**Kick-off: full-size bipedal humanoid robot**

Research laboratories want a walking humanoid of adult size to program. Event companies want the same machine to dance on stage. We expect to sell 200 a year to both.

**What it must do**
- 31 driven axes across legs, waist, arms and neck.
- Walk, bend its knees deeply, stand on one leg and rise onto its toes.
- Move hips and knees at 300°/s or more, and arm joints at 400°/s or more.
- Carry 3 kg at each hand with the arm stretched out.
- Run for 1.5 h on one battery. One person changes the battery without tools.

**Limits**
- Height 1.4 to 1.85 m; width at most 650 mm with arms hanging, for stage doors.
- Mass at most 65 kg with battery.
- Indoor use, dry, 5 to 35 °C, on flat floors.
- No cable visible from outside, in any pose.

**What it must fit**
- Laboratories fit their own hands, so each wrist ends in an ISO 9409-1-31.5-4-M5 flange. For shows we supply a plain hand that need not grip.
- It hangs from a gantry on a two-leg sling during set-up and whenever it is off.

**Safety and abuse**
- An operator in the hall must be able to take power off the joints.
- It will fall. After a fall from standing, changing outer pieces should be enough.

**Money**
- Unit cost EUR 25,000; tooling for the outer covers at most EUR 300,000.

**Who makes it**
We have a milling and turning shop, an electronics bench and an assembly hall. Our usual suppliers cover castings, forgings, sheet metal, extrusions, plastics and rubber moulding, 3D printing, composites, grinding, heat treatment, springs, circuit boards and painting.

## Design

**Thirty-one axes and what they must hold**

I give each leg six axes, each arm seven, the waist three and the neck two. I plan for 55 kg, or 61 kg with both hands loaded, which weighs 598 N.

- Knee: on one leg, with the knee 200 mm ahead of the load line, 598 × 0.2 = 120 N m. On two legs it is half of that.
- Hip roll: the hips are 270 mm apart. On one leg, the free leg (15 kg at 270 mm) and the trunk with load (31 kg at 135 mm) ask (4.05 + 4.19) × 9.81 = 81 N m.
- Ankle pitch: the toe tip is 190 mm ahead of the ankle, so 598 × 0.19 = 114 N m.
- Shoulder: the tool flange is 558 mm from the axis, so the load asks 16.4 N m. Forearm and hand (about 2.1 kg at 0.4 m) add 8.2, the elbow drive adds 2, and the rest of the upper arm about 1.5. That makes about 28 N m.
- Wrist: the flange is 110 mm from the pitch axis, so the load asks 3.2 N m.

**Three drive sizes, all hollow**

These torques fall into three groups. One size for everything would simplify buying. However, the bought parts of a large drive weigh 1.6 kg against 0.6 kg for a medium one. Enlarging the 15 medium drives alone adds 15 kg and takes the robot to 70 kg, over the limit. A special drive for each joint would multiply parts and cost. I settle on three sizes.

| | Large | Medium | Small |
|---|---|---|---|
| Count | 8: hips, knees | 15: calves, waist, shoulders, elbows | 8: wrists, neck |
| Outside × length, mm | 106 × 79 | 76 × 56 | 56 × 49 |
| Motor, rated N m | 2.4 | 0.65 | 0.1 |
| Ratio | 37 | 70 | 63 |
| Output rated / peak, N m | 75 / 150 | 38.7 / 56 | 5.3 / 15 |
| Speed, °/s | 384 | 466 | 476 |

The output is motor torque × ratio × 0.85. For the large drive that is 2.4 × 37 × 0.85 = 75 N m. In the medium drive a ratio of 49 would give only 27 N m, under the 28 that a loaded shoulder must hold, and two such drives 54 N m at the waist, where up to 62 is asked. A ratio of 70 gives 0.65 × 70 × 0.85 = 38.7 N m.

A strain-wave reducer would also leave a hollow centre, but its thin toothed cup takes the shock of every landing. I choose a two-disc cycloidal reducer, which spreads the shock over many lobes.

The medium reducer has 71 needles, where a ratio of 49 would have 50. Each takes 50/71 of the force, on a needle and a lobe that are smaller by as much, so the pressure between them at the 56 N m peak stays about the same. The controller holds the motor to that peak, which is 56 / (70 × 0.85) = 0.94 N m. The reducer is still to be tested at it.

One crossed roller bearing carries both reducer and limb. At the hip it sees 0.45 kN + 2 × 81 N m / 64.3 mm = 3.0 kN, against a rating of 20.9 kN. Two 5 mm hardened dowels on a 40 mm circle take the output torque: 150 N m / 40 mm = 3.75 kN each, or 191 MPa in shear.

Housings, flanges, lock rings, hubs and covers are 7075 aluminium, turned, and milled where the shape needs it. The cable tube is ground stainless steel, because a seal runs on it.

**Keeping the ankle light**

Drives placed on the ankle axes are the obvious layout. Pitch would need a large drive, 53 mm in radius. With the ankle 70 mm above the floor, only 17 mm would remain for foot plate and sole, and over 1.6 kg would swing at the end of the leg.

Instead, two medium drives sit in the calf. Each works a 42 mm crank and a rod to the foot, which hangs on a universal cross. Moving together they give pitch: 2 × 38.7 = 77 N m rated and 112 peak. Moving against each other they give roll, where the rods act at 22 mm: 77 × 22/42 = 40 N m. These values hold with level cranks.

The waist uses the same cross and cranks above its yaw drive. Its rods act at 28 mm, which gives 52 N m in roll. The crosses are 42CrMo4, hardened and ground for their bearings.

**Bones inside, loose skin outside**

Load-bearing shells would save a layer, but a cracked shell would then put joints out of line. The fall requirement decides for an inner frame with separate covers.

At 200 a year the frames are milled from 7075 billet, which needs no casting dies. Milling asks for open pockets and rounded inner corners. Pilots and dowels locate the frames, and screws clamp them.

The foot plate shows what the ribs do. On tiptoe, 598 N acts 159 mm ahead of the front bearing block, giving 95 N m. A bare 6 mm plate, 86 mm wide, would see about 184 MPa. A spine 10 mm high, 24 mm wide at the block and tapering toward the toe, brings this to about 71 MPa.

**Fifty covers and a tooling budget**

There are 50 different outer covers and hands. At my allowance of EUR 8,000 a mould, moulding them all costs EUR 400,000, which is over budget. I mould 27, or EUR 216,000: trunk, head, legs, upper arms, shoulders and shoes. These are PC-ABS, generally 2.5 mm thick, with draft from the parting line and screw wells along the pull. The long leg shells get ribs.

The other 23 are printed in PA12 nylon powder: forearms, wrists, hands, neck, collar, visor, hip and waist covers and the like. They need neither draft nor tools. The soles are moulded natural rubber, bonded on.

**Cables through the joints**

Power and data run from drive to drive through the bores. Ten wires make a 4.2 mm bundle, in lined bores of 11 mm (large) and 9 mm (medium). The small drives take four wires, 2.2 mm together, in 6 mm. In the neck's yaw drive the head camera's 2.8 mm cable shares that bore. Each twisting lead is held on both sides of its bore, so the twist never reaches a plug.

A hub in the pelvis feeds the legs and the waist's yaw drive. A board in the chest feeds that hub, the arms, neck and the other waist drives. Every branch has its own fuse.

**Battery, stop and sling**

The bought pack holds 48 V × 9.5 Ah = 456 Wh. At an estimated 280 W that lasts 1.6 h. It slides out of the back on two guides. Two sprung bolts hook 3.5 mm behind them. Pinching both pads by 4.5 mm against 4 to 7 N each frees the pack, so one hand does it.

A hand-held radio stop first makes the drives damp for 0.5 s. Then two switches in series cut their supply, while the computers stay on.

Brakes on 31 drives would add mass and cost, so I leave them out. Without power the robot sinks. Two M8 eye bolts on the shoulders therefore take the sling: about 300 N each at rest, against 140 kg rated. Off the sling it could fall on someone, so the boards of the leg and waist drives must keep the windings shorted after the cut, from a stored charge, to let it down slowly. How slowly, and how far people must keep away because it can still topple, is to be tested. A bent 16 mm aluminium handle behind the neck helps people steer it.

**Building and servicing**

Drives are built and tested first. Each leg is built down from its half of the pelvis, with its cables threaded on the way. Both legs go onto the keel, then the deck with the waist drive, the torso, battery cage, arms, neck and head. The waist cover goes on with the waist, and limb covers with each limb; those of pelvis, neck, torso and head follow. Snap-in caps at hips, knees, shoulders and elbows go on last and give access to the plugs.

**Check against the brief**

- 31 axes: met.
- Height: met, 1,650 mm. Width: met, about 576 mm over the fists, with the arms hanging 3° outward. Plumb, they would measure 543 mm over the elbow caps, but the wrists would run into the hips.
- Mass: met at 55 kg. My piece-by-piece estimate runs to 58 kg, so the first robot must be weighed.
- Speed: met by rating at 48 V, with 384°/s at hips and knees and at least 466°/s in the arms. A nearly empty pack gives about 39 V, where the arms may fall to 466 × 39/48 = 379°/s, under the 400 asked. This must be worked out from the motors' data; they may need a faster winding. A hip pitch and a knee drive at full power draw 26 A together, over the 25 A trunk fuse, so the controller slows longer bursts.
- Walking: to be tested.
- Deep bends on two legs: with the thigh level and the load under the hip, each knee takes 598 / 2 × 0.38 = 114 N m. That is within the peak of 150 but above the 75 N m rating, so only for short poses; heat is to be tested.
- One-leg stance: within peak torque while the knee stays less than 250 mm ahead of the load line (150 / 598), but above the rating at hip roll, and at the knee from 125 mm on. How long it can stand so must be worked out from the motors' heating. A deep squat on one leg is beyond the peak.
- Toes: on both feet, met even with load (57 N m at each ankle, against 77 rated, with level cranks). On one foot without load, not shown: the very tip asks 103 N m, or 108 if the robot comes out at 58 kg, barely under the peak of 112, and the same drives must also balance in roll. On one foot with both hands loaded the very tip asks 114 N m, which is missed. The controller must keep the load behind the tip.
- 3 kg per hand: met by rating in the arms, if centred on the flange; at the waist, long holds are missed in some poses. Long holds are still to be tested. With the load centred on the flange the shoulder needs about 28 N m of its rated 38.7. A load centred 50 mm farther out adds 1.5 N m. The wrist then holds about 5 N m of its rated 5.3, too close to count as met: the hand must be weighed, and the wrist may need a stronger motor. With both arms loaded and the trunk upright, the worst poses ask the waist for an estimated 62 N m in pitch, with both arms ahead, or 48 in roll, with both to one side. Each alone is under the rated 77 and 52. With the arms between front and side, one drive bears up to √(31² + 36²) = 48 N m, under its peak of 56. Leaning adds to this. The same two drives make the waist's pitch and roll, so 48 N m in roll takes 48 / 2 × 42/28 = 36 N m of each and leaves only 5 N m for pitch. Poses in which half the pitch and three quarters of the roll add up to more than 38.7 N m are missed for long holds, and the controller keeps them short. This stays open: are short holds enough for the laboratories? If not, the waist needs stronger drives.
- 1.5 h: not shown. 1.6 h is calculated, but from estimated power and the whole charge of a new pack; to be tested. A worn or cold pack may fall short, and then a larger one is needed.
- Battery change without tools: met, with the robot on its sling, since it sinks without power.
- Hidden cables: every lead runs in a bore or under a cover; the gaps at the ends of travel are to be checked.
- Tool flange: met for face, bolt circle, bore and pin. The hand frame ends in the full 40 mm disc, since a plain bar 34 mm wide would leave 3 mm of the face missing on each side. The covers close round its rim, so a hand must centre in the 20 mm bore. No lead is brought out for a powered hand. Do the laboratories need that lead?
- Plain hand: met, a printed fist on the flange's four M5 screws.
- Gantry: strong enough at rest, but not met until the sling has its spreader bar. The aluminium M8 stud under each eye bolt sees 300 N / 36.6 mm² = 8 MPa. The eye bolts stand 106 mm from the middle, and the head reaches 108 mm from the neck's axis when it turns. A spreader bar 300 mm long must therefore come with the robot and lead both legs of the sling outward past the head. It isn't in the model yet, and its length must be checked against a head bowed by 30°, which reaches about 146 mm. A drop into the sling is to be tested.
- Remote stop: provided for in the robot; the hand-held sender is still to be chosen, and the whole chain to be tested. There is no stop button on the body. One must go on the upper back, within reach of the handle, and open the same two switches.
- Indoor temperature range: to be tested with hot drives.
- Fall: to be tested.
- Tooling: about EUR 216,000 for the covers, or 224,000 with the soles' mould, within the limit, but on my allowance only.
- Unit cost: not costed; this must be done before release, beginning with the 31 drives. Three shared drive sizes, billet frames and printed small covers serve it.

Two safety needs are still missed, and the model that follows has neither: drive boards that keep the windings shorted after the cut, and the stop button on the back. For the boards, the circuit and the size of its stored charge have to be worked out. For the button, it is the seat in the shell, the lead and an input on the power board. We can't release the robot before it goes down slowly and can be stopped at its back.

design.py (build123d, millimetres) builds the pieces and their assembly, and ends with product, the parts list, where each made piece names the folder of its shop programs. Its other words: bodies: what moves as one, the first standing still; joins: how the copies of a body hold; joints: a tree, each at 0 in the pose drawn; stops: copies that meet at the end of a range; loops: pins that close a linkage; couples: gears, screws, belts and cables; springs: their two ends; order: each copy with the way it comes from, and how far; show: about six seconds of the product at work; yearly: how many are made in a year; spec: the ratings, loads, sizes and flows of such a product; drives: what moves each axis; tools: tool points with their payload; balances: it walks, flies, swims or balances; harnesses: wires and cables with their ends, holds and runs, cut to length. Part 1 of 5:

FILE: design.py
import functools
import math
from bisect import bisect
from itertools import accumulate, pairwise
from types import SimpleNamespace

from build123d import *


# ---- Skeleton. Every link has its own frame: x forward, y left, z up when the robot stands upright.
ANKLE_HEIGHT = 70
SHIN = 440
THIGH = 380
HIP_Y = 135  # roll axis from the middle
HIP_CANT = 25  # the pitch axes dip outward
HIP_FACE = (0, 95, 61)  # middle of the pitch drive's output face
WAIST_FACE = 185  # output face of the waist's yaw drive above the roll axes
WAIST_RISE = 37  # from there to the waist cross
SHOULDER_Z = 203  # above the waist cross
SHOULDER_X, SHOULDER_Y = -12, 222
UPPER_ARM = 228
ELBOW_AHEAD = 10
FOREARM = 220
WRIST = 68
HAND = 112
NECK_Z = 273  # output face of the neck's yaw drive above the waist cross
NECK_X = 25
NECK = 90
CROWN = 175

# name: on, moves, origin of the moving link, axis (both for the left side), range from upright
AXES = {
    "waist yaw": ("pelvis", "waist yoke", (0, 0, WAIST_FACE + WAIST_RISE), (0, 0, 1), (-150, 150)),
    "waist roll": ("waist yoke", "waist cross", (0, 0, 0), (1, 0, 0), (-25, 25)),
    "waist pitch": ("waist cross", "torso", (0, 0, 0), (0, 1, 0), (-25, 30)),
    "neck yaw": ("torso", "neck", (NECK_X, 0, NECK_Z + NECK), (0, 0, 1), (-75, 75)),
    "neck pitch": ("neck", "head", (0, 0, 0), (0, 1, 0), (-30, 30)),
}
LIMB_AXES = {
    "hip pitch": ("pelvis", "hip", HIP_FACE, (0, math.cos(math.radians(HIP_CANT)), -math.sin(math.radians(HIP_CANT))), (-150, 150)),
    "hip roll": ("hip", "hip knuckle", (0, HIP_Y - HIP_FACE[1], -HIP_FACE[2]), (1, 0, 0), (-20, 90)),
    "hip yaw": ("hip knuckle", "thigh", (0, 0, 0), (0, 0, 1), (-40, 90)),
    "knee": ("thigh", "shin", (0, 0, -THIGH), (0, 1, 0), (0, 135)),
    "ankle pitch": ("shin", "ankle cross", (0, 0, -SHIN), (0, 1, 0), (-45, 45)),
    "ankle roll": ("ankle cross", "foot", (0, 0, 0), (1, 0, 0), (-25, 25)),
    "shoulder pitch": ("torso", "shoulder", (SHOULDER_X, SHOULDER_Y, SHOULDER_Z), (0, 1, 0), (-180, 90)),
    "shoulder roll": ("shoulder", "arm root", (0, 0, 0), (1, 0, 0), (-10, 165)),
    "shoulder yaw": ("arm root", "upper arm", (0, 0, 0), (0, 0, 1), (-180, 90)),
    "elbow": ("upper arm", "forearm", (ELBOW_AHEAD, 0, -UPPER_ARM), (0, -1, 0), (0, 130)),
    "wrist twist": ("forearm", "cuff", (0, 0, -FOREARM), (0, 0, 1), (-113, 113)),
    "wrist pitch": ("cuff", "wrist", (0, 0, 0), (0, 1, 0), (-92, 92)),
    "wrist bend": ("wrist", "hand", (0, 0, -WRIST), (1, 0, 0), (-92, 92)),
}
SIDES = {"left": 1, "right": -1}
for side, s in SIDES.items():
    for name, (on, moves, (x, y, z), (a, b, c), span) in LIMB_AXES.items():
        AXES[f"{side} {name}"] = (on if on in ("pelvis", "torso") else f"{side} {on}", f"{side} {moves}", (x, s * y, z), (s * a, b, s * c), span)

STANCE = (-7, -65, 820.8)
HEADING, LEAN, SWAY = 48, 7, 6
POSE = {
    "waist yaw": 10, "waist roll": 0, "waist pitch": -1, "neck yaw": -6, "neck pitch": 4,
    "left hip pitch": -37, "left hip roll": -8, "left hip yaw": 19, "left knee": 31, "left ankle pitch": -7, "left ankle roll": 6,
    "right hip pitch": 2, "right hip roll": -7, "right hip yaw": 27, "right knee": 34, "right ankle pitch": -20, "right ankle roll": -5,
    "left shoulder pitch": 22, "left shoulder roll": 53, "left shoulder yaw": -7, "left elbow": 48, "left wrist twist": 40, "left wrist pitch": -5, "left wrist bend": -11,
    "right shoulder pitch": -27, "right shoulder roll": 92, "right shoulder yaw": -11, "right elbow": 95, "right wrist twist": 35, "right wrist pitch": -9, "right wrist bend": -30,
}
LINK = {"pelvis": Pos(*STANCE) * Rot(Z=HEADING) * Rot(Y=LEAN) * Rot(X=SWAY)}
for name, (on, moves, origin, axis, span) in AXES.items():
    LINK[moves] = LINK[on] * Location(origin, axis, POSE[name])

# ---- Sculpted bodies
WALL = 2.5  # shells
SEAM, BLEND = 0.5, 4
DRAFT, PIN_DRAFT, SHUT_OFF = (math.tan(math.radians(angle)) for angle in (1, 0.6, 3))
X, Y, Z = Vector(1, 0, 0), Vector(0, 1, 0), Vector(0, 0, 1)
UPRIGHT = Plane((0, 0, 0), x_dir=Z, z_dir=X)  # rows: z, left, right (both as -y), back, front


def facing(origin, normal, across=None):
    """A plane by its normal; its x is the link's x where that can be, else its y."""
    normal = Vector(normal)
    return Plane(origin, x_dir=across or (Y if abs(normal.X) > 0.9 else X - normal * normal.X), z_dir=normal)


def section(x, y0, y1, z0, z1, above, below, parting=None):
    """The outline across x. The powers say how full each half is: 2 an ellipse, 4 nearly square. A moulded body is widest at its parting, and has draft from there."""
    sideways, slope, edges = bool(parting) and abs(parting.z_dir.Y) > 0.5, 2 * DRAFT * bool(parting), []
    (u0, u1), (v0, v1) = ((y0, y1), (z0, z1))[::-1 if sideways else 1]
    mid = (parting.origin - X * x).dot(parting.z_dir) / (parting.z_dir.Y + parting.z_dir.Z) if parting else (v0 + v1) / 2
    laid = lambda along, u, v: Vector(along, v, u) if sideways else Vector(along, u, v)
    for high in (v1 - mid, v0 - mid):
        fine = []
        for k in range(121):
            across, up = polar(1, 1.5 * k)
            power = 2 / (above if (across if sideways else high) > 0 else below)
            rise = high * up**power * (0 < k < 120)
            fine.append(((u0 + u1) / 2 + ((u1 - u0) / 2 - slope * abs(rise)) * math.copysign(abs(across) ** power, across), mid + rise))
        run = [0, *accumulate(math.dist(a, b) for a, b in zip(fine, fine[1:]))]
        spots = [(bisect(run, s := run[-1] * k / 12) - 1, s) for k in range(1, 12)]
        points = [fine[0], *(tuple(a + (b - a) * (s - run[i]) / (run[i + 1] - run[i]) for a, b in zip(fine[i], fine[i + 1])) for i, s in spots), fine[-1]]
        ways = [laid(0, -slope, math.copysign(1, way * high)) * run[-1] / 12 for way in (1, -1)]
        edges.append(Edge.make_spline([laid(x, *p) for p in points], ways, parameters=list(range(13)), scale=False))
    return Wire(edges)


def even(rows):
    """Rows at even steps, on curves that pass through the given ones and never overshoot them."""
    steps = [math.hypot(b[0] - a[0], max(abs(v - u) for u, v in zip(a[1:5], b[1:5]))) for a, b in zip(rows, rows[1:])]
    rates = [[(v - u) / h for u, v in zip(a, b)] for a, b, h in zip(rows, rows[1:], steps)]
    slopes = [rates[0], *([2 * p * q / (p + q) if p * q > 0 else 0 for p, q in zip(a, b)] for a, b in zip(rates, rates[1:])), rates[-1]]
    out, count = [], min(max(round(sum(steps) / 16), 9), 24)
    for i in range(count):
        s, k = i * sum(steps) / (count - 1), 0
        while k < len(steps) - 1 and s > steps[k]:
            s, k = s - steps[k], k + 1
        t, h = s / steps[k], steps[k]
        out.append([(1 + 2 * t) * (1 - t) ** 2 * a + t * (1 - t) ** 2 * h * p + t * t * (3 - 2 * t) * b + t * t * (t - 1) * h * q for a, b, p, q in zip(rows[k], rows[k + 1], slopes[k], slopes[k + 1])])
    return out


def body(rows, wall=0.0, shut=(False, False), at=UPRIGHT, parting=None):
    """A smooth solid through rows (along, across from, to, high from, to, fullness). With wall: the room inside, which runs past an end that isn't shut."""
    rows = even([(*r[:5], *(r[5] if isinstance(r[5], tuple) else (r[5], r[5]))) for r in rows])
    if wall:
        near = [(rows[max(k - 1, 0)], rows[min(k + 1, len(rows) - 1)]) for k in range(len(rows))]
        rows = [[r[0], *(r[i] + wall * min(math.hypot(1, (b[i] - a[i]) / (b[0] - a[0])), 4) * (1 if i % 2 else -1) for i in range(1, 5)), *r[5:]] for r, (a, b) in zip(rows, near)]
        for end, inner, way, closed in ((0, 1, 1, shut[0]), (-1, -2, -1, shut[1])):
            rows[end][0] += way * (wall if closed else -0.5)
            rows[inner][0] += way * wall * 0.6 * closed
    return Solid.make_loft([at * section(*r, parting and Plane(at.location.inverse() * parting.location)) for r in rows])


def blended(shape, other, r, wall, cut=False):
    """Joins another solid to a skin, or cuts it away, and rounds the edge between them. r is the outer skin's; that of the room keeps the wall even."""
    whole = (shape.cut(other) if cut else shape.fuse(other)).solid()
    seam = [e for e in whole.edges() if all(solid.shell().distance_to(e @ 0.5) < 0.001 for solid in (other, shape))]
    return whole.fillet(r - wall if cut else r + wall, seam)


def inset(rings, wall):
    """Rings of corners or control points, moved into their body by a wall. The first and the last stay in their planes."""
    moved = []
    for i, ring in enumerate(rings):
        moved.append([])
        for k, p in enumerate(ring):
            onward = [b[k] - a[k] for a, b in pairwise(rings[i - 1:i + 2])] if 0 < i < len(rings) - 1 else [sum(((a - p).cross(b - p) for a, b in pairwise(ring + ring[:1])), Vector())]
            normals = [side.cross(on).normalized() for side in (p - ring[k - 1], ring[(k + 1) % len(ring)] - p) for on in onward]
            out = sum(normals, Vector()) / len(normals)
            moved[-1].append(p - out * (wall / out.dot(out)))
    return moved


def faceted(rings):
    """A solid with flat facets from each ring of corners to the next."""
    return Solid.make_loft([Wire.make_polygon(ring) for ring in rings], ruled=True)


def drum(plane, r, start, end, wall=0.0, bevels=((0, 0), (0, 0)), shut=(True, True), widest=None):
    """A joint's barrel along the plane's normal. A bevel is (along, inward), with rounded edges. With wall: the room inside. widest: from where it has draft."""
    r, start, end = r - wall, start + (wall if shut[0] else -0.2 * wall), end - (wall if shut[1] else -0.2 * wall)
    (a, b), (c, d) = [(max(u - 0.6 * wall, 0), max(v - 0.6 * wall, 0)) for u, v in bevels]
    first, last = (r if widest is None else r - DRAFT * abs(v - widest) for v in (start + a, end - c))
    ridge = [(r, widest)] * (widest is not None and start < widest < end)
    rim = [*([(r - b, start, a / 2), (first, start + a, a)] if a else [(first, start)]), *ridge, *([(last, end - c, c), (r - d, end, c / 2)] if c else [(last, end)])]
    return plane * Solid.revolve(Plane.XZ * outline((0, start), *rim, (0, end)), 360, Axis.Z)


def outline(*corners):
    """A face through corners (u, v); a third number rounds that corner."""
    spots, edges = [Vector(c[0], c[1]) for c in corners], []
    if sum(a.cross(b).Z for a, b in zip(spots, spots[1:] + spots[:1])) < 0:
        return outline(*corners[::-1])
    turns = []
    for k, (p, c) in enumerate(zip(spots, corners)):
        a, b = (spots[k - 1] - p).normalized(), (spots[(k + 1) % len(spots)] - p).normalized()
        half, r = math.acos(max(a.dot(b), -1)) / 2, sum(c[2:])
        turns.append([p + a * (r / math.tan(half)), p + (a + b).normalized() * (r / math.sin(half) - r), p + b * (r / math.tan(half))] if r else [p])
    for here, there in zip(turns, turns[1:] + turns[:1]):
        edges += [Edge.make_three_point_arc(*here)] if len(here) > 1 else []
        edges += [Edge.make_line(here[-1], there[0])] if (here[-1] - there[0]).length > 1e-6 else []
    return Face(Wire(edges))


def prism(axis, start, end, *corners):
    """An outline drawn out along an axis. Its corners are (y, z) along X, (x, z) along Y and (x, y) along Z."""
    plane = Plane.YZ if axis is X else Plane.XZ if axis is Y else Plane.XY
    return Solid.extrude(Pos(axis * start) * (plane * outline(*corners)), axis * (end - start))


def rod(origin, way, d, start, end):
    return Solid.make_cylinder(d / 2, end - start, facing(Vector(origin) + Vector(way) * start, way))


def cone(origin, way, d, start, end, draft=DRAFT):
    """A rod that is d across at its origin and widens along its way."""
    return Solid.make_cone(d / 2 + draft * start, d / 2 + draft * end, end - start, facing(Vector(origin) + Vector(way) * start, way))


def wedge(axis, start, end, *corners, draft=DRAFT):
    """A prism that widens toward its end, as a mould's steel does."""
    spots = [Vector(c[0], c[1]) for c in corners]
    turn, by, wide = math.copysign(1, sum(a.cross(b).Z for a, b in zip(spots, spots[1:] + spots[:1]))), draft * abs(end - start), []
    for before, p, after, corner in zip(spots[-1:] + spots, spots, spots[1:] + spots[:1], corners):
        a, b = (p - before).normalized(), (after - p).normalized()
        q = p + (a + b).cross(Z) * (turn * by / (1 + a.dot(b)))
        wide.append((q.X, q.Y, *(r + math.copysign(by, turn * a.cross(b).Z) for r in corner[2:])))
    plane = Plane.YZ if axis is X else Plane.XZ if axis is Y else Plane.XY
    return Solid.make_loft([(Pos(axis * at) * (plane * outline(*shape))).outer_wire() for at, shape in ((start, corners), (end, wide))], ruled=True)


def roof(origin, way, pull, start=0.0, draft=DRAFT):
    """All that lies past a plane that has draft to both sides of its origin."""
    return Plane(origin, pull, way) * prism(Y, -400, 400, (0, start), (400, start - 400 * draft), (400, 400), (-400, 400), (-400, start - 400 * draft))


def block(x0, x1, y0, y1, z0, z1):
    return Solid.make_box(x1 - x0, y1 - y0, z1 - z0, Plane((x0, y0, z0)))


def beyond(origin, way, start=0.0):
    """All that lies past a plane."""
    return facing(origin, Vector(way).normalized()) * block(-700, 700, -700, 700, start, 700)


def polar(r, angle):
    return r * math.cos(math.radians(angle)), r * math.sin(math.radians(angle))


def leaning(angle):
    """The direction in the link's side view, so many degrees up from forward."""
    return Vector(polar(1, angle)[0], 0, polar(1, angle)[1])


def front_view(x):
    return Plane.YZ.offset(x)


def side_view(y):
    return Plane.XZ.offset(-y)


def top_view(z):
    return Plane.XY.offset(z)


def oblong(u0, u1, v0, v1, r=0):
    return outline((u0, v0, r), (u1, v0, r), (u1, v1, r), (u0, v1, r))


def mirrored(piece, about=Plane.XZ):
    with BuildPart() as other:
        add(piece)
        mirror(about=about, mode=Mode.REPLACE)
    return other.part


# ---- Holes. Each takes planes that lie on the face and look out of the metal.
PITCH = {2: 0.4, 2.5: 0.45, 3: 0.5, 4: 0.7, 5: 0.8, 6: 1, 8: 1.25}
CLEAR = {2: 2.4, 2.5: 2.9, 3: 3.4, 4: 4.5, 5: 5.5, 6: 6.6, 8: 9}
LEAD_IN = 0.3


def turned(*corners, mode=Mode.ADD):
    """Revolves the half section (diameter, z) about z."""
    revolve(Plane.XZ * outline(*[(d / 2, *rest) for d, *rest in corners]), Axis.Z, mode=mode)


def spots(way, *points):
    return [facing(p, way) for p in points]


def bolt_circle(plane, d, count, first=0.0):
    return [Plane(plane.from_local_coords((*polar(d / 2, first + k * 360 / count), 0)), plane.x_dir, plane.z_dir) for k in range(count)]


def sink(planes, *corners):
    tool = Solid.revolve(Plane.XZ * outline((0, corners[0][1]), *[(d / 2, z) for d, z in corners], *[(0, corners[-1][1])] * bool(corners[-1][0])), 360, Axis.Z)
    add([tool.moved(p.location) for p in planes], mode=Mode.SUBTRACT)


def drilled(planes, d, depth):
    sink(planes, (d, 0), (d, -depth))


def tapped(planes, m, depth):
    core, floor = m - PITCH[m], depth + 2 * PITCH[m]
    sink(planes, (m, 0), (m, -depth), (core, -depth), (core, -floor), (0, -floor - 0.3 * core))


def reamed(planes, d, depth):
    sink(planes, (d, 0), (d, -depth), (0, -depth - 0.3 * d))


def countersunk(planes, m, depth):
    head = round(2.24 * m + 0.05, 1)  # ISO 10642
    sink(planes, (head, 0), (CLEAR[m], (CLEAR[m] - head) / 2), (CLEAR[m], -depth))


# ---- The hollow joint drives, in three sizes. z = 0 is the output face; depths run to the rear.
# roller: bore, outside, width, rollers' circle.  motor: outside, stack, over the windings, stator bore, air gap, rotor bore, rim, slots.
# cam: the reducer's eccentrics over their needles, and their throw.  dowels: circle, diameter, length, height over the output face, seat in the link.
# tube: outside, bore, the magnet's seat.  stud_end: depth at which the carrier's threads end.
# port: width and depth of the plugs' way.  tie: from the axis to the cable tie.  tab: the first socket stands on a tab of the board, over the housing's wall.  sockets: the first row of pins of those that have pegs.
LARGE = SimpleNamespace(
    name="Large", d=106, nose=87, shoulder=16, rear=75, bolts=(97, 5, 6), tap=14, studs=(38, 6, 6), dowels=(40, 5, 20, 5, 5.05), pilot=20, flange=(60, 6), seal=(68, 4), thread=(82, 1),
    roller=(50, 80, 13, 64.3), gears=34, ring=70, cam=(28, 0.7), lugs=(71, 5), lip=62, ball=(17, 26, 5), ball_at=49, tube=(14, 12, 13), motor=(85, 23, 34, 63, 0.6, 51, 2.2, 18), coils=37,
    spigot=18, stud_end=21, tube_seal=20, magnet=22, board=87, lid_screw=3, port=(20, 5.5), tie=11, tab=False, sockets=(-36.5, 20), ratio=37, rated=75, peak=150, speed=384, plate=9)
MEDIUM = SimpleNamespace(
    name="Medium", d=76, nose=61, shoulder=12, rear=52, bolts=(69, 4, 6), tap=11, studs=(22, 4, 6), dowels=(24, 3, 14, 3.5, 3.02), pilot=12, flange=(38, 5), seal=(45, 3), thread=(57, 0.75),
    roller=(30, 55, 10, 41.5), gears=27, ring=48, cam=(22, 0.25), lugs=(48, 4), lip=40, ball=(15, 24, 5), ball_at=29.5, tube=(12, 10, 11), motor=(60, 13, 19, 43, 0.6, 33, 1.8, 18), coils=29.5,
    spigot=15, stud_end=11.8, tube_seal=16, magnet=19, board=62, lid_screw=2.5, port=(20, 4.7), tie=8, tab=True, sockets=(-31.5,), ratio=70, rated=38.7, peak=56, speed=466, plate=6)
SMALL = SimpleNamespace(
    name="Small", d=56, nose=46, shoulder=9, rear=45, bolts=(51, 2.5, 4), tap=8, studs=(18, 3, 4), dowels=(19, 3, 12, 2.5, 3.02), pilot=10, flange=(30, 4), seal=(35, 2.5), thread=(42, 0.5),
    roller=(25, 41, 8, 32), gears=22, ring=36, cam=(16, 0.2), lugs=(33, 3), lip=26, ball=(12, 18, 4), ball_at=23.5, tube=(9, 7, 8), motor=(40, 8, 15.2, 25.5, 0.4, 17, 1.5, 12), coils=25.2,
    spigot=12, stud_end=9.8, tube_seal=13, magnet=16, board=45.5, lid_screw=2, port=(14, 3.3), tie=6.5, tab=True, sockets=(), ratio=63, rated=5.3, peak=15, speed=476, plate=5)
SIZES = (LARGE, MEDIUM, SMALL)
LID, LID_PILOT, LID_ROOM = 4, 1, 3.8
BOARD = 1.6
BOARD_EAR, BOARD_EAR_ANGLE, BOARD_SCREW, BOARD_SCREW_ROOM = 5, 115, 2, (4.2, 2.3)
BOARD_PLAY, TAIL_ROOM = 0.15, 3
SOCKET_PEG = (4.32, 3.85, 3)  # Micro-Fit 43045-1000: from the first row of pins, from the middle, and the hole
SADDLE, SADDLE_WALL, TIE_HOLE, TIE_SPAN = 2.7, 1.2, 3, 7  # the cover's floor under the cable stands so high over the board
NOSE_SET_BACK = 0.5
PLAY = 0.04  # of pilots and bonded seats
PRESS = 0.02  # of seats that only locate
DOWEL_ROOM = 0.2  # the dowels pass the flange freely: its spigot alone centres it
HUB_PRESS = 0.003  # of the shaft's diameter: the rotor's hub keeps its grip at 100 C
TUBE_PRESS, TUBE_START, TUBE_SEAL, LINER, LINER_PRESS, LINER_ROOM = 0.03, 2, 3, 0.5, 0.3, 1
HUB_GRIP, ROTOR_OVERHANG = 6.5, 0.5
SENSOR_ROOM, CODE_DISC, MAGNET = 1.6, 0.3, 3  # from the board to both encoders' rings, and their thickness
RELIEF = 0.3  # so that lock ring and cover bear only where they should
NIP = 0.15  # the carrier ends so far inside the bearing, so that the output screws clamp its inner ring
PHASES = (70, 90, 110)  # where the stator's three leads stand


def length(s):
    return s.rear + LID


def stack(s):
    """Depths at which the laminations begin and end."""
    start = s.coils + (s.motor[2] - s.motor[1]) / 2
    return start, start + s.motor[1]


def rear_face(depth):
    return Plane((0, 0, -depth), X, -Z)


def bolts(s, plane):
    return bolt_circle(plane, s.bolts[0], s.bolts[2], 180 / s.bolts[2])


def studs(s, plane):
    return bolt_circle(plane, s.studs[0], s.studs[2], 180 / s.studs[2])


def output_dowels(s, plane):
    return bolt_circle(plane, s.dowels[0], 2)


def board_screws(s, plane):
    return bolt_circle(plane, s.board + BOARD_EAR, 2, BOARD_EAR_ANGLE)


def lid_screws(s, depth):
    return bolt_circle(rear_face(depth), s.bolts[0], 2, 360 / s.bolts[2])


def lead_spots(s):
    return [polar((s.motor[0] + s.motor[3]) / 4, a) for a in PHASES]


def housing_waist(s):
    """Between the tapped holes of both ends the wall is turned down to save weight: diameter, from, to."""
    return max(s.motor[0], s.roller[1]) + 6, -s.shoulder - s.tap - 4, s.tap + 4 - s.rear


def make_drive_housing(s):
    (thread, pitch), seat, face, coil_room = s.thread, s.roller[1], s.flange[1], s.motor[0] - 2 * s.motor[6] + 2
    relief, nose, stator, c = face - max(1.5 * pitch, 1), s.nose - PLAY, s.motor[0] + PLAY, LEAD_IN
    with BuildPart() as housing:
        turned((thread, -NOSE_SET_BACK), (nose - 2 * c, -NOSE_SET_BACK), (nose, -NOSE_SET_BACK - c), (nose, -s.shoulder), (s.d - 2 * c, -s.shoulder), (s.d, -s.shoulder - c), (s.d, c - s.rear), (s.d - 2 * c, -s.rear),
               (s.board, -s.rear), (s.board, BOARD - s.rear), (stator, BOARD - s.rear), (stator, -stack(s)[0]), (coil_room, -stack(s)[0]), (coil_room, -s.gears - 2), (s.lip, -s.gears - 2),
               (s.lip, -s.gears), (seat, -s.gears), (seat, -face - RELIEF), (thread + 0.4, -face - RELIEF), (thread + 0.4, -relief), (thread, -relief))
        waist, start, end = housing_waist(s)
        turned((waist, start), (s.d, start), (s.d, end), (waist, end), mode=Mode.SUBTRACT)
        tapped(bolts(s, top_view(-s.shoulder)) + bolts(s, rear_face(s.rear)), s.bolts[1], s.tap)
        tapped(lid_screws(s, s.rear), s.lid_screw, 8)
        drilled(bolt_circle(top_view(-s.gears), s.lugs[0], 4), s.lugs[1], 2)  # the ring gear's lugs
        with BuildSketch(rear_face(s.rear)):  # notches for the board's ears
            Rectangle(s.d + 2, BOARD_EAR + 1.4, rotation=BOARD_EAR_ANGLE)
        extrude(amount=-BOARD, mode=Mode.SUBTRACT)
        if s.tab:  # the tab shuts a pocket for the socket's pins
            port = s.port[0] / 2
            for notch, deep in ((oblong(-s.d, 0, -port, port), BOARD), (oblong(1.7 - s.d / 2, 0, 1.5 - port, port - 1.5, 2.2), BOARD + TAIL_ROOM)):
                extrude(top_view(-s.rear) * notch, deep, dir=Z, mode=Mode.SUBTRACT)
        tapped(board_screws(s, rear_face(s.rear - BOARD)), BOARD_SCREW, 5.5)
    return housing.part


def make_drive_lock_ring(s):
    face = s.flange[1]
    with BuildPart() as ring:
        turned((s.seal[0], -NOSE_SET_BACK), (s.thread[0], -NOSE_SET_BACK), (s.thread[0], -face), (s.seal[0], -face))
        drilled(bolt_circle(top_view(-NOSE_SET_BACK), (s.seal[0] + s.thread[0] - s.thread[1]) / 2, 2), s.lugs[1] / 2, face - NOSE_SET_BACK)  # for a pin spanner
    return ring.part


def make_drive_seal(s):
    (outer, width), shaft, top = s.seal, s.flange[0], -NOSE_SET_BACK - 0.3
    with BuildPart() as seal:
        turned((shaft + 1, top), (outer, top), (outer, top - width), (outer - 1.6, top - width), (outer - 1.6, top - 1), (shaft + 2, top - 1), (shaft + 1.4, top - width), (shaft, top - width), (shaft, top - width + 0.6))
    return seal.part


def make_drive_flange(s):
    (d, thick), pilot, spigot, tube, c = s.flange, s.pilot - PLAY, s.spigot - PLAY, s.tube[0], LEAD_IN
    with BuildPart() as flange:
        turned((s.tube[1] + 2 * c, 2), (pilot - 2 * c, 2), (pilot, 2 - c), (pilot, 0), (d - 2 * c, 0), (d, -c), (d, c - thick), (d - 2 * c, -thick), (spigot, -thick), (spigot, c - thick - 5), (spigot - 2 * c, -thick - 5),
               (tube + 2 * c, -thick - 5), (tube, c - thick - 5), (tube, -TUBE_START), (s.tube[1], -TUBE_START), (s.tube[1], 2 - c))
        drilled(studs(s, Plane.XY), CLEAR[s.studs[1]], thick)
        drilled(output_dowels(s, Plane.XY), s.dowels[1] + DOWEL_ROOM, thick)
    return flange.part


def encoder_face(s):
    return s.rear - BOARD - SENSOR_ROOM


def make_drive_tube(s, stock=0.0):
    """Ground, and pressed into the flange up to its shoulder. The output's magnet is bonded against the step, whose edge leads the seal's lip on. stock: what is left for grinding."""
    d, bore, seat, end = s.tube[0] + TUBE_PRESS, s.tube[1], s.tube[2] - PLAY, -encoder_face(s)
    with BuildPart() as tube:
        turned((bore, -TUBE_START), (d + stock, -TUBE_START), (d + stock, end + MAGNET + LEAD_IN + stock), (d - LEAD_IN, end + MAGNET), (seat, end + MAGNET), (seat, end), (bore, end))
    return tube.part


def make_tube_seal(s):
    """In the rotor's hub, with its lip on the cable tube: it keeps the reducer's oil from the code disc."""
    outer, shaft, back, lip = s.tube_seal, s.tube[0] + TUBE_PRESS, -hub_floor(s), TUBE_SEAL - hub_floor(s)
    with BuildPart() as seal:
        turned((shaft + 0.6, back), (outer, back), (outer, lip), (outer - 1.6, lip), (outer - 1.6, back + 1), (shaft + 1.6, back + 1), (shaft + 1, lip - RELIEF), (shaft, lip - RELIEF), (shaft, lip - 0.9))
    return seal.part


def make_drive_liner(s):
    """Keeps the wires off the turning tube, and off the edges of board and cover."""
    with BuildPart() as liner:
        with BuildSketch(top_view(2)):
            Circle(s.tube[1] / 2)
            Circle(s.tube[1] / 2 - LINER, mode=Mode.SUBTRACT)
        extrude(amount=-2 - s.rear - SADDLE)
    return liner.part


def make_roller_ring(s, outer):
    (bore, d, width, circle), top = s.roller, -s.flange[1]
    mid, h = top - width / 2, 0.27 * width
    track, edge = (circle + 0.5, d) if outer else (circle - 0.5, bore)
    with BuildPart() as ring:  # the row of crossed rollers is one ridge on the inner ring
        turned((track, top), (edge, top), (edge, top - width), (track, top - width), (track, mid - h), (track + 2 * h + 0.5 * (not outer), mid), (track, mid + h))
        chamfer([e for e in ring.edges().filter_by(GeomType.CIRCLE) if abs(2 * e.radius - edge) < 0.01], 0.05 * width)
    return ring.part


def make_gear_ring(s):
    d, top, hub, end = s.roller[1] - PLAY, -s.flange[1] - s.roller[2], s.ball[1] + 4, -s.ball_at - s.ball[2]
    with BuildPart() as ring:
        turned((s.ring, top), (d, top), (d, 0.5 - s.gears), (d - 1, -s.gears), (hub, -s.gears), (hub, end), (s.ball[1] + PRESS, end), (s.ball[1] + PRESS, -s.ball_at), (s.ball[1] - 2, -s.ball_at), (s.ball[1] - 2, 1.5 - s.gears), (s.ring, 1.5 - s.gears))
        with BuildSketch(top_view(-s.gears)):
            with PolarLocations(s.lugs[0] / 2, 4):
                Circle((s.lugs[1] - PLAY) / 2)
        extrude(amount=-2)
    return ring.part


def cycloid_discs(s):
    """The front of each of the reducer's two discs, and their thickness."""
    front = -s.flange[1] - s.roller[2] - 2.8
    pitch = (front + s.gears - 1.5) / 2
    return (front, front - pitch), pitch - 0.3


def front_bearing(s):
    """The rear face of the bearing that carries the input shaft's nose in the carrier."""
    return cycloid_discs(s)[0][0] + RELIEF


def make_gear_carrier(s):
    top, back, (fronts, thick), bore = -s.flange[1] - NIP, -s.flange[1] - s.roller[2], cycloid_discs(s), s.cam[0] + 2 * s.cam[1] + 0.2
    seat, mouth, floor = s.ball[1], front_bearing(s), front_bearing(s) + s.ball[2]
    with BuildPart() as carrier:
        turned((s.spigot, top), (s.roller[0], top), (s.roller[0], back), (s.flange[0], back), (s.flange[0], mouth), (seat, mouth), (seat, floor), (seat - 2, floor), (seat - 2, floor + RELIEF), (s.spigot, floor + RELIEF))
        with BuildSketch(top_view(mouth)):  # the pins that take the torque off the discs
            with PolarLocations((s.ring + s.cam[0]) / 4 - 1.5, 8):
                Circle((s.ring - s.cam[0]) / 12)
        extrude(amount=fronts[1] - mouth)
        with BuildSketch(*map(top_view, fronts)):  # the discs have as many lobes as the ratio, and the ring one needle more; drawn without lobes and throw
            Circle(s.ring / 2 - 0.25)
            Circle(bore / 2, mode=Mode.SUBTRACT)
        extrude(amount=-thick)
        drilled(studs(s, top_view(top)), s.studs[1], s.stud_end + top)
        drilled(output_dowels(s, top_view(top)), s.dowels[1], s.dowels[2] - s.dowels[3] + top)
    return carrier.part


def hub_end(s):
    return encoder_face(s) - CODE_DISC


def hub_floor(s):
    return encoder_face(s) - MAGNET - RELIEF


def shaft_end(s):
    return hub_floor(s) - TUBE_SEAL


def make_gear_sun(s):
    """The reducer's hollow input shaft, with two eccentrics half a turn apart between its two bearings."""
    (fronts, thick), bore, collar, end, nose = cycloid_discs(s), s.tube[0] + 0.6, s.ball[0] + 1.5, -shaft_end(s), front_bearing(s)
    with BuildPart() as shaft:
        turned((0, nose + s.ball[2]), (s.ball[0], nose + s.ball[2]), (s.ball[0], nose), (collar, nose), (collar, -s.ball_at), (s.ball[0], -s.ball_at), (s.ball[0], end), (0, end))
        add([rod((k * s.cam[1], 0, front), -Z, s.cam[0], 0, thick) for k, front in zip((1, -1), fronts)])
        drilled([Plane.XY], bore, -end)
    return shaft.part


def rotor_spacer(s):
    """Bore, outside and length of the ring between the rear ball bearing and the rotor's hub, which is pressed up to it."""
    return s.ball[0], s.ball[0] + 1.5, round(shaft_end(s) - HUB_GRIP - s.ball_at - s.ball[2], 1)


def make_rotor_spacer(s):
    (bore, d, long), top = rotor_spacer(s), -s.ball_at - s.ball[2]
    with BuildPart() as spacer:
        turned((bore + PLAY, top), (d, top), (d, top - long), (bore + PLAY, top - long))
    return spacer.part


def make_ball_ring(bore, d, width, outer):
    split = bore + 0.32 * (d - bore)  # balls and shields count to the outer ring
    with BuildPart() as ring:
        with BuildSketch():
            Circle((d if outer else split) / 2)
            Circle((split + 0.4 if outer else bore) / 2, mode=Mode.SUBTRACT)
        extrude(amount=width)
        if outer:
            chamfer(ring.edges().filter_by(GeomType.CIRCLE).group_by(SortBy.RADIUS)[-1], 0.3)
    return ring.part


def make_stator(s):
    d, _, over, bore, _, _, rim, slots = s.motor
    with BuildPart() as stator:
        turned((bore, -stack(s)[0]), (d, -stack(s)[0]), (d, -stack(s)[1]), (bore, -stack(s)[1]))
        chamfer(stator.edges().filter_by(GeomType.CIRCLE).group_by(SortBy.RADIUS)[-1], 0.3)
        with BuildSketch(top_view(-s.coils)):  # one coil on each tooth
            with PolarLocations((d + bore) / 4 - 0.3, slots):
                Rectangle((d - bore) / 2 - 2 * rim + 0.2, 0.9 * math.pi * bore / slots)
        extrude(amount=-over)
        with BuildSketch(top_view(-stack(s)[1])):  # the phase leads end in the board
            with Locations(*lead_spots(s)):
                Circle(0.7)
        extrude(amount=stack(s)[1] - s.rear - 0.5)
    return stator.part


def rotor_ends(s):
    return ROTOR_OVERHANG - stack(s)[0], -ROTOR_OVERHANG - stack(s)[1]


def make_rotor(s):
    d, bore, (front, back) = s.motor[3] - 2 * s.motor[4], s.motor[5], rotor_ends(s)
    with BuildPart() as rotor:
        turned((bore, front), (d, front), (d, back), (bore + 0.6, back), (bore, back + 0.3))
    return rotor.part


def encoder_ring(s, output):
    """Bore, outside and thickness: of the magnet on the output's tube, or of the optical code disc on the rotor, which has no field to disturb it."""
    return (s.tube[2], s.magnet, MAGNET) if output else (s.magnet + 1, s.magnet + 7, CODE_DISC)


def make_rotor_hub(s):
    d, bore, (front, back), end, floor, c = s.motor[5] - PLAY, round(s.ball[0] * (1 - HUB_PRESS), 2), rotor_ends(s), -hub_end(s), -shaft_end(s), LEAD_IN
    cup, rim, (recess, boss, _) = s.motor[5] - 3, s.motor[5] + 7, encoder_ring(s, output=False)
    with BuildPart() as hub:
        turned((cup, front), (d - 2 * c, front), (d, front - c), (d, back), (rim, back), (rim, back - 1.5), (boss, back - 1.5), (boss, end), (recess, end), (recess, -hub_floor(s)),
               (s.tube_seal + 2 * c, -hub_floor(s)), (s.tube_seal, c - hub_floor(s)), (s.tube_seal, floor), (bore, floor), (bore, floor + HUB_GRIP - c), (bore + 2 * c, floor + HUB_GRIP), (cup, floor + HUB_GRIP))
    return hub.part


def make_encoder_ring(s, output):
    bore, d, thick = encoder_ring(s, output)
    with BuildPart() as ring:
        with BuildSketch(top_view(-encoder_face(s))):
            Circle(d / 2)
            Circle(bore / 2, mode=Mode.SUBTRACT)
        extrude(amount=thick)
    return ring.part


def make_drive_board(s, pegs=True):
    """Its parts look to the rear, so it lies turned over in the drive. pegs: with the holes for its sockets' pegs."""
    r, port = s.board / 2 - BOARD_PLAY, s.port[0] / 2 - BOARD_PLAY
    with BuildPart() as board:
        with BuildSketch() as face:
            Circle(r)
            SlotCenterToCenter(s.board + BOARD_EAR, BOARD_EAR, rotation=BOARD_EAR_ANGLE)
            fillet([v for v in face.vertices() if abs(Vector(v).length - r) < 0.01 and abs(v.Y) > 1], 1)
            if s.tab:
                add(oblong(-s.d, 0, -port, port) & Circle(s.d / 2, mode=Mode.PRIVATE))
                fillet([v for v in face.vertices() if abs(Vector(v).length - r) < 0.01 and abs(abs(v.Y) - port) < 0.01], 0.5)
            Circle(s.tube[1] / 2 + 1, mode=Mode.SUBTRACT)
            with Locations(*[(x, -y) for x, y in lead_spots(s)]):
                Circle(0.8, mode=Mode.SUBTRACT)
        extrude(amount=BOARD)
        drilled(board_screws(s, top_view(BOARD)), BOARD_SCREW + 0.2, BOARD)
        for x in s.sockets * pegs:
            drilled(both_sides([(x + SOCKET_PEG[0], SOCKET_PEG[1])], BOARD), SOCKET_PEG[2], BOARD)
    return board.part


def make_drive_cover(s):
    """The lead that goes through the bore is tied to its saddle, so that no twist reaches the plug."""
    back, room, pilot, port, c = -length(s), s.board - 2.5, s.nose - PLAY, s.port[0] / 2, LEAD_IN
    near, far, reach = -s.tie - 3.5, s.tube[1] / 2 + 2, s.d if s.tab else room / 2 + 0.5
    with BuildPart() as cover:
        turned((room, -s.rear - RELIEF), (s.board, -s.rear - RELIEF), (s.board, -s.rear), (s.d, -s.rear), (s.d, back + c), (s.d - 2 * c, back), (pilot, back), (pilot, back - LID_PILOT + c), (pilot - 2 * c, back - LID_PILOT), (0, back - LID_PILOT), (0, -s.rear - LID_ROOM), (room, -s.rear - LID_ROOM))
        with BuildSketch(top_view(SADDLE_WALL - SADDLE - s.rear)):
            add(oblong(near, far, -port - SADDLE_WALL, port + SADDLE_WALL))
        extrude(amount=SADDLE - SADDLE_WALL - LID_ROOM)
        with BuildSketch(top_view(-s.rear - SADDLE)):
            add(oblong(near - 4, far + 4, -port, port))
        extrude(amount=-LID, mode=Mode.SUBTRACT)
        with BuildSketch(top_view(back - LID_PILOT)):  # a window for each socket
            add([oblong(-reach, near, -port, port, 2.2), oblong(far, reach, -port, port, 2.2)])
        extrude(amount=LID + LID_PILOT, mode=Mode.SUBTRACT)
        with BuildSketch(top_view(back - LID_PILOT)):  # the link cable leaves over the rim
            add(oblong(far + 4, s.d, -port, port))
        extrude(amount=LID + LID_PILOT - 1, mode=Mode.SUBTRACT)
        drilled([rear_face(s.rear + SADDLE)], s.tube[1] + LINER_ROOM, SADDLE_WALL)
        drilled(both_sides([(-s.tie, TIE_SPAN / 2)], -s.rear - SADDLE, -Z), TIE_HOLE, SADDLE_WALL)
        for spot in lid_screws(s, length(s) + LID_PILOT):
            with BuildSketch(Plane(spot.origin, Vector(spot.origin.X, spot.origin.Y), Z)):
                with Locations((5, 0)):
                    SlotCenterToCenter(10, 1.7 * s.lid_screw + 1)
            extrude(amount=LID_PILOT + s.lid_screw + 0.1, mode=Mode.SUBTRACT)
        drilled(lid_screws(s, length(s)), CLEAR[s.lid_screw], LID)
        drilled(bolts(s, rear_face(length(s))), CLEAR[s.bolts[1]], LID)
        drilled([facing(p.origin, Z) for p in board_screws(s, rear_face(s.rear))], *BOARD_SCREW_ROOM)
    return cover.part


def site(size, origin, out, port, rear=False, clock=0, plate=None):
    """Where a drive sits in the link that carries its housing: output face, its direction, and the way the link cable leaves. rear: bolted on by its rear face."""
    return SimpleNamespace(size=size, plane=Plane(origin, port, out), rear=rear, clock=clock, plate=plate or size.plate)


def seat_face(at):
    """The link's face under the housing's screw heads."""
    s = at.size
    return Plane(at.plane.origin - at.plane.z_dir * (length(s) + at.plate), at.plane.x_dir, -at.plane.z_dir) if at.rear else at.plane.offset(at.plate - s.shoulder)


def output_face(at, shift=(0, 0, 0)):
    return Plane(at.plane.origin - Vector(shift), at.plane.x_dir.rotate(Axis((0, 0, 0), at.plane.z_dir), at.clock), at.plane.z_dir)


def housing_seat(at, channel=11, over=0):
    """Pilot bore and screw holes in a link's ring; behind a drive also a channel for its plugs, which runs so far past the housing and so high over the seat."""
    s, face, c = at.size, seat_face(at), LEAD_IN
    sink([face], (s.nose, 0), (s.nose, c - at.plate), (s.nose + 2 * c, -at.plate))
    drilled(bolts(s, face), CLEAR[s.bolts[1]], at.plate)
    if at.rear:
        extrude(face.offset(-at.plate - over) * oblong(-(s.d / 2 + 4) * s.tab, s.d / 2 + channel, -s.port[0] / 2, s.port[0] / 2, s.port[0] / 2 - 0.5), min(s.port[1], at.plate - 1.7) + over, dir=face.z_dir, mode=Mode.SUBTRACT)


def output_seat(at, thick, shift=(0, 0, 0), through=False):
    """Pilot bore, which the cable passes, countersunk holes, and seats for the two dowels that carry the torque, in a link's plate on a drive's output."""
    face = output_face(at, shift).offset(thick)
    drilled([face], at.size.pilot, thick)
    countersunk(studs(at.size, face), at.size.studs[1], thick)
    reamed([facing(p.origin, -p.z_dir) for p in output_dowels(at.size, face.offset(-thick))], at.size.dowels[4], thick if through else at.size.dowels[3] + 0.5)


# ---- The skin. Each function gives a link's outer body, or with a wall the room inside it.
HIP_WAY = Vector(LIMB_AXES["hip pitch"][3])
HIP_PLANE = Plane((0, 0, 0), x_dir=-X, z_dir=HIP_WAY)  # y runs up the canted face
ROLL_AT = Vector(LIMB_AXES["hip roll"][2])
KNEE_AT, ELBOW_AT = Vector(0, 0, -THIGH), Vector(ELBOW_AHEAD, 0, -UPPER_ARM)
GAP = 2  # between shells that move past each other
HIP_R, HIP_BACK, HIP_SPLIT, HIP_FRONT = 56.5, -70, 46, 72
KNEE_R, KNEE_IN, KNEE_SPLIT, KNEE_OUT = 58, -50, -18, 72
SHOULDER_R, SHOULDER_BACK, SHOULDER_FRONT, SHOULDER_BAND = 45, -59, 46, (-21, 33)
SHOULDER_RIM, SHOULDER_BOSS = 154, 57
ELBOW_R, ELBOW_HALF, ELBOW_BAND = 44, 47, (-38, 10)
WRIST_R, WRIST_SPLIT, WRIST_OUT, WRIST_WALL = 32.5, -23, 37, 2
TWIST_FACE = 130  # the forearm's twist drive, below the elbow
EAR, EAR_Y = (15, 66, 33), 84  # x, z, radius
TORSO_PARTING, THIGH_PARTING = facing(X * SHOULDER_X, X), facing((0, 0, -126), (0, *polar(1, -5.5)))
SIDE_PARTING, FRONT_PARTING = facing((0, 0, 0), Y), facing((0, 0, 0), X)
KNUCKLE_ENDS, SHOE_HEM = (-124, -36), -62

# z, half depth, half width, how far the flat of the back and that of the side reach, and two control points (x, y) between them
PELVIS = [(-46, 16, 10, 4, 5, 14, 7, 10, 9), (-34, 34, 25, 10, 12, 31, 18, 23, 23), (-20, 51, 42, 17, 18, 46, 29, 34, 38), (5, 66, 67, 26, 22, 60, 44, 44, 59), (35, 73, 100, 35, 26, 69, 60, 53, 82),
          (65, 76, 124, 43, 30, 71, 68, 58, 98), (92, 76, 129, 45, 38, 69, 72, 53, 96), (112, 76, 126, 44, 29, 66, 72, 40, 92), (128, 76, 115, 42, 25, 63, 71, 34, 90), (145, 75, 96, 40, 19, 62, 69, 37, 86),
          (160, 74, 88, 39, 18, 61, 67, 38, 82), (170, 68, 79, 36, 17, 56, 61, 35, 74), (183, 55, 63, 29, 14, 45, 49, 28, 59), (200, 36, 41, 19, 9, 29, 32, 18, 38)]
PELVIS_ENDS = (-34, 183)
HIP_CONE = [(0, -58, 58, -58, 58, 2), (13, -53, 55, -55, 47, (2.4, 2)), (32, -50, 53, -52, 30, (3.6, 2)), (50, -50, 51, -52, 22, (4.6, 2)), (68, -50, 48, -52, 15, (5, 2))]
HIP_NOSE = [(HIP_SPLIT + 1, -HIP_R, HIP_R, -HIP_R, HIP_R, 2), (54, -55, 55, -HIP_R, 54, 2), (63, -47, 47, -59, 42, (2, 2.1)), (HIP_FRONT, -26, 26, -59, 16, (2, 2.2))]
KNUCKLE = [(-126, -62, 62, -72, 72, 2.25), (-80, -63, 63, -72, 77, (2.6, 2.25)), (-34, -60, 60, -64, 75, (3.1, 2.25))]
THIGH_ROWS = [(-366, -50, 38, -30, 50, 2.8), (-325, -54, 44, -40, 57, 2.7), (-270, -57, 52, -53, 62, 2.5), (-200, -60, 59, -67, 67, 2.3), (-126, -62, 62, -72, 72, 2.2)]
KNEE_FAIRING = [(-356, -66, -4, -22, 36, 2.5), (-324, -65, -4, -18, 42, 2.5), (-290, -60, -4, -28, 46, 2.3), (-235, -53, -4, -30, 42, 2.1)]
SHIN_ROWS = [(-464, -36, 36, -50, 40, 4), (-402, -37, 37, -56, 38, (3.2, 4)), (-360, -40, 40, -56, 42, (3.2, 4)), (-310, -46, 46, -57, 53, (3.3, 4.4)), (-255, -52, 52, -62, 64, (3.5, 5.8)), (-205, -55, 55, -68, 65, (3.2, 5.2)), (-150, -55, 55, -61.5, 64, (2.8, 5)),
             (-100, -42, 51, -38, 64, (2.8, 3.5)), (-60, -36, 49, -22, 68, (2.8, 3.5)), (-18, -30, 42, -10, 66, 3)]
# x, half width at the hem, height of the side, half width and height of the top
SHOE = [(-103, 33, -37, 26, -32), (-92, 48, -32, 33, -24), (-70, 52, -30, 35, -14), (-12, 52, -34, 36, -17), (30, 52, -38, 16, 30), (53, 52, -39, 13, 26), (68, 52, -40, 19, 4), (90, 54, -41, 23, -7),
        (142, 54, -42, 30, -22), (174, 45, -44, 27, -29), (191, 25, -48, 16, -40)]
SHOE_BOSSES = ([(-66, -58, -2, 56), (-50, -51, -4, 55.5), (-36, -45, -16, 54.5), (-28, -42, -23, 42)], [(-66, 77, 141, 58), (-42, 85, 131, 57), (-33, 99, 122, 39)])  # on heel and toe: z, x from, to, half width
CHEST = [(-36, -78, 78, -93, 66, 2.5), (-15, -98, 98, -105, 84, 2.7), (20, -116, 116, -118, 98, (2.7, 3.2)), (70, -130, 130, -125, 110, (2.7, 3.3)), (140, -139, 139, -126, 118, (2.7, 3.2)), (205, -146, 146, -123, 112, (2.7, 3.2)),
         (250, -143, 143, -112, 96, (2.7, 3.2)), (275, -126, 126, -98, 86, (2.6, 3.2)), (292, -104, 104, -82, 76, (2.6, 3.2))]
COLLAR_FOOT, NECK_R, THROAT = 274, 55, ((84, 0, 282), leaning(57))
COLLAR = [(267, -132, 132, -102, 89, (2.4, 3.2)), (COLLAR_FOOT + SEAM, -125, 125, -97, 85, (2.35, 3.2)), (284, -111, 111, -85, 84.5, (2.3, 2.9)), (292, -89, 89, -64, 84, (2.1, 2.4)), (301, -58, 58, -33, 83, 2)]
SKULL = [(-38, -44, 44, -6, 88, 2.4), (-15, -62, 62, -48, 99, 2.4), (15, -72, 72, -74, 105, 2.3), (60, -82, 82, -86, 108, 2.35), (105, -81, 81, -83, 104, 2.35), (140, -69, 69, -68, 88, 2.3), (163, -48, 48, -44, 64, 2.2), (CROWN, -15, 15, -8, 28, 2)]
NECK_ROWS = [(-80, -NECK_R, NECK_R, -NECK_R, NECK_R, 2), (-46, -54.5, 54.5, -NECK_R, 53, 2), (-14, -51, 51, -53, 48, 2), (16, -47, 47, -48, 44, 2)]
ARM_ROOT = [(-61, -46, 46, -55, 46, (2.1, 2.8)), (-35, -45, 45, -56, 44, (2.8, 3.4)), (-6, -42, 42, -54, 43, 3.6)]
UPPER_ARM_ROWS = [(-224, -44, 44, -31, 50, 3.4), (-185, -46, 46, -41, 50, 3.3), (-140, -47, 47, -46, 48, 2.6), (-100, -47, 47, -50, 47, 2.2), (-63, -46, 46, -54, 46, (2.1, 2.6))]
FOREARM_ROWS = [(-129, -37, 37, -37, 37, 2.2), (-100, -41, 42, -42, 41, 2.3), (-70, -40, 43, -44, 40, 2.6), (-42, -33, 41, -42, 36, 3), (-14, -26, 36, -38, 30, 3)]
# From a wrist drive's axis: height, half width, the sides at its output and at its back, and the corners' radii there
CUFF_ROWS = [(0, WRIST_R, WRIST_SPLIT, WRIST_OUT, 4, 13), (22, 31.5, WRIST_SPLIT, 37, 15, 17), (44, 33, -25, 37, 22, 23), (66, 35.5, -33, 37, 29, 29), (89, 37, -37, 37, 34, 34)]
HEEL_ROWS = [CUFF_ROWS[0], (14, 31.5, WRIST_SPLIT, 37, 10, 13), (28, 30, WRIST_SPLIT, 37, 14, 13), (41.5, 28, WRIST_SPLIT, 37, 12, 12)]
WRIST_ROWS = [(-101, -9, 9, 8, 25, 2.2), (-91, -24, 24, 0, 34, 2.6), (-WRIST, -35, 33, -4, 39.5, 3.2), (-48, -39, 27, -8, 39.5, 3.8), (-WRIST / 2, -39.5, 16, -16, 39.5, 4.2)]  # y from, to; the upper half is the same, turned over
# The left fist: height, back and front, palm's and back's side, and the edges' bevel
PALM = [(-42, -37, 23, -28, 28, 8), (-58, -39, 34, -28, 32, 8), (-72, -40, 40, -22, 34, 6), (-96, -40, 40, 8, 34, 6)]
FINGER = [(31, -86), (33, -103), (24, -HAND), (-28, -HAND), (-35, -105), (-35, -80), (-27, -72), (-8, -72)]
FINGER_PITCH, FINGER_BEVEL, FINGER_SET_BACK = 19.5, 2, (2, 1, 0, 0)
THUMB = [((18, -10, -54), 11), ((34, -23, -68), 11), ((30, -37, -84), 9.5), ((2, -38, -90), 8)]  # its joints, and half its thickness there

@functools.cache
def pelvis_skin(wall=0.0):
    """A drum with a bevelled top and a flat back, whose sides run out into the hips."""
    rings = []
    for z, deep, wide, flat, near, *bends in even(PELVIS):
        quarter = [(0, wide), (near, wide - 3 * DRAFT * near), bends[2:], bends[:2], (deep - 1, flat), (deep, flat / 2)]
        front = [*((x, -y) for x, y in quarter), *quarter[:0:-1]]
        rings.append([Vector(k * x, k * y, z) for k in (1, -1) for x, y in front])
    count = len(front)
    knots = [0, 0, 0, *range(count - 1), *[count - 2] * 3]
    sections = [Wire([Edge.make_bspline(poles, knots, 3) for poles in (ring[:count + 1], ring[count:] + ring[:1])]) for ring in inset(rings, wall)]
    return Solid.make_loft(sections).cut(*[roof(Z * z, way, X, -wall) for z, way in zip(PELVIS_ENDS, (-Z, Z))])


@functools.cache
def hip_skin(wall=0.0):
    """The drum round the roll drive, and the cone that leads to it from the pelvis."""
    barrel = drum(facing(ROLL_AT, X, HIP_WAY), HIP_R, HIP_BACK, HIP_SPLIT, wall, ((7, 7), (0, 0)), (True, False))
    return barrel.fuse(body(HIP_CONE, wall, at=Plane((0, 0, 0), x_dir=HIP_WAY, z_dir=HIP_PLANE.y_dir)))


@functools.cache
def knuckle_skin(wall=0.0):
    return body(KNUCKLE, wall, parting=FRONT_PARTING).cut(roof(Z * KNUCKLE_ENDS[1], Z, X, -wall)).fuse(body(HIP_NOSE, wall, (False, True), Plane.XY))


@functools.cache
def thigh_skin(wall=0.0):
    slant, back = THIGH_PARTING.z_dir, leaning(202)
    hollow_of_knee = roof(KNEE_AT + Y * (THIGH_PARTING.origin - KNEE_AT).dot(slant) / slant.Y, back, slant - back * slant.dot(back), -wall)
    thigh = blended(body(THIGH_ROWS, wall, (True, False), parting=THIGH_PARTING), hollow_of_knee, BLEND, wall, cut=True)
    return thigh.fuse(drum(facing(KNEE_AT, Y, -Z), KNEE_R + 1.5, -36, KNEE_OUT, wall, ((0, 0), (14, 14)), (False, True), -37), body(KNEE_FAIRING, wall, (True, True)))


@functools.cache
def shin_skin(wall=0.0):
    calf = body(SHIN_ROWS, wall, parting=SIDE_PARTING).cut(roof(Z * SHIN_ROWS[-1][0], Z, Y, -wall - 0.1))
    return calf.fuse(drum(facing((0, 0, 0), Y, Z), KNEE_R + 0.5, KNEE_IN, 1, wall, ((11, 14), (0, 0)), (True, False), 2))


def octagon(plane, u0, u1, v0, v1, bevel):
    corners = [(u1, v0 + bevel), (u1, v1 - bevel), (u1 - bevel, v1), (u0 + bevel, v1), (u0, v1 - bevel), (u0, v0 + bevel), (u0 + bevel, v0), (u1 - bevel, v0)]
    return [plane.from_local_coords(corner) for corner in corners]


@functools.cache
def foot_skin(wall=0.0):
    rings = []
    for k, (x, wide, side, narrow, top) in enumerate(SHOE):
        end, left = (k == 0) - (k == len(SHOE) - 1), [(wide - 2 * DRAFT * (z - SHOE_HEM), z) for z in (-ANKLE_HEIGHT, side)] + [(narrow, top)]
        rings.append([Vector(x + end * (wall + 2 * DRAFT * (z - SHOE_HEM)), s * y, z) for s in (1, -1) for y, z in left[::s]])
    bosses = [[octagon(top_view(z), start, end, -wide, wide, 4) for z, start, end, wide in rows] for rows in SHOE_BOSSES]
    return faceted(inset(rings, wall)).fuse(*[faceted(inset(boss, wall)) for boss in bosses])


def scoop(wall=0.0):
    """The hollow under the handle."""
    return wedge(X, -50, -140, (-32 - wall, 230 - wall, 14 + wall), (32 + wall, 230 - wall, 14 + wall), (72 + wall, 300), (-72 - wall, 300), draft=5 * DRAFT) & beyond((-106, 0, 226), leaning(150), -wall)


def over_torso(seam=0.0):
    return roof((SHOULDER_X, 0, COLLAR_FOOT), Z, X, seam, SHUT_OFF)


@functools.cache
def collar_skin(wall=0.0):
    return body(COLLAR, wall).cut(scoop(wall))


@functools.cache
def torso_skin(wall=0.0, side=-1):
    """Its back, or with side = 1 its front."""
    other = beyond(TORSO_PARTING.origin, X * -side, -SEAM / 4)
    trunk = blended(body(CHEST, wall, parting=TORSO_PARTING), scoop(wall), BLEND, wall, cut=True)
    bosses = drum(facing((SHOULDER_X, 0, SHOULDER_Z), Y, X * -side), SHOULDER_BOSS, -SHOULDER_RIM, SHOULDER_RIM, wall, shut=(False, False))
    return blended(trunk.cut(other), bosses.cut(other), BLEND, wall)


@functools.cache
def head_skin(wall=0.0):
    skull = body(SKULL, wall, parting=SIDE_PARTING).cut(roof(Z * CROWN, Z, Y, -wall - 0.1))
    return skull.fuse(drum(facing((EAR[0], 0, EAR[1]), Y), EAR[2] + 1.5, -EAR_Y, EAR_Y, wall, ((2, 3.5), (2, 3.5)), widest=0))


@functools.cache
def neck_skin(wall=0.0):
    return body(NECK_ROWS, wall)
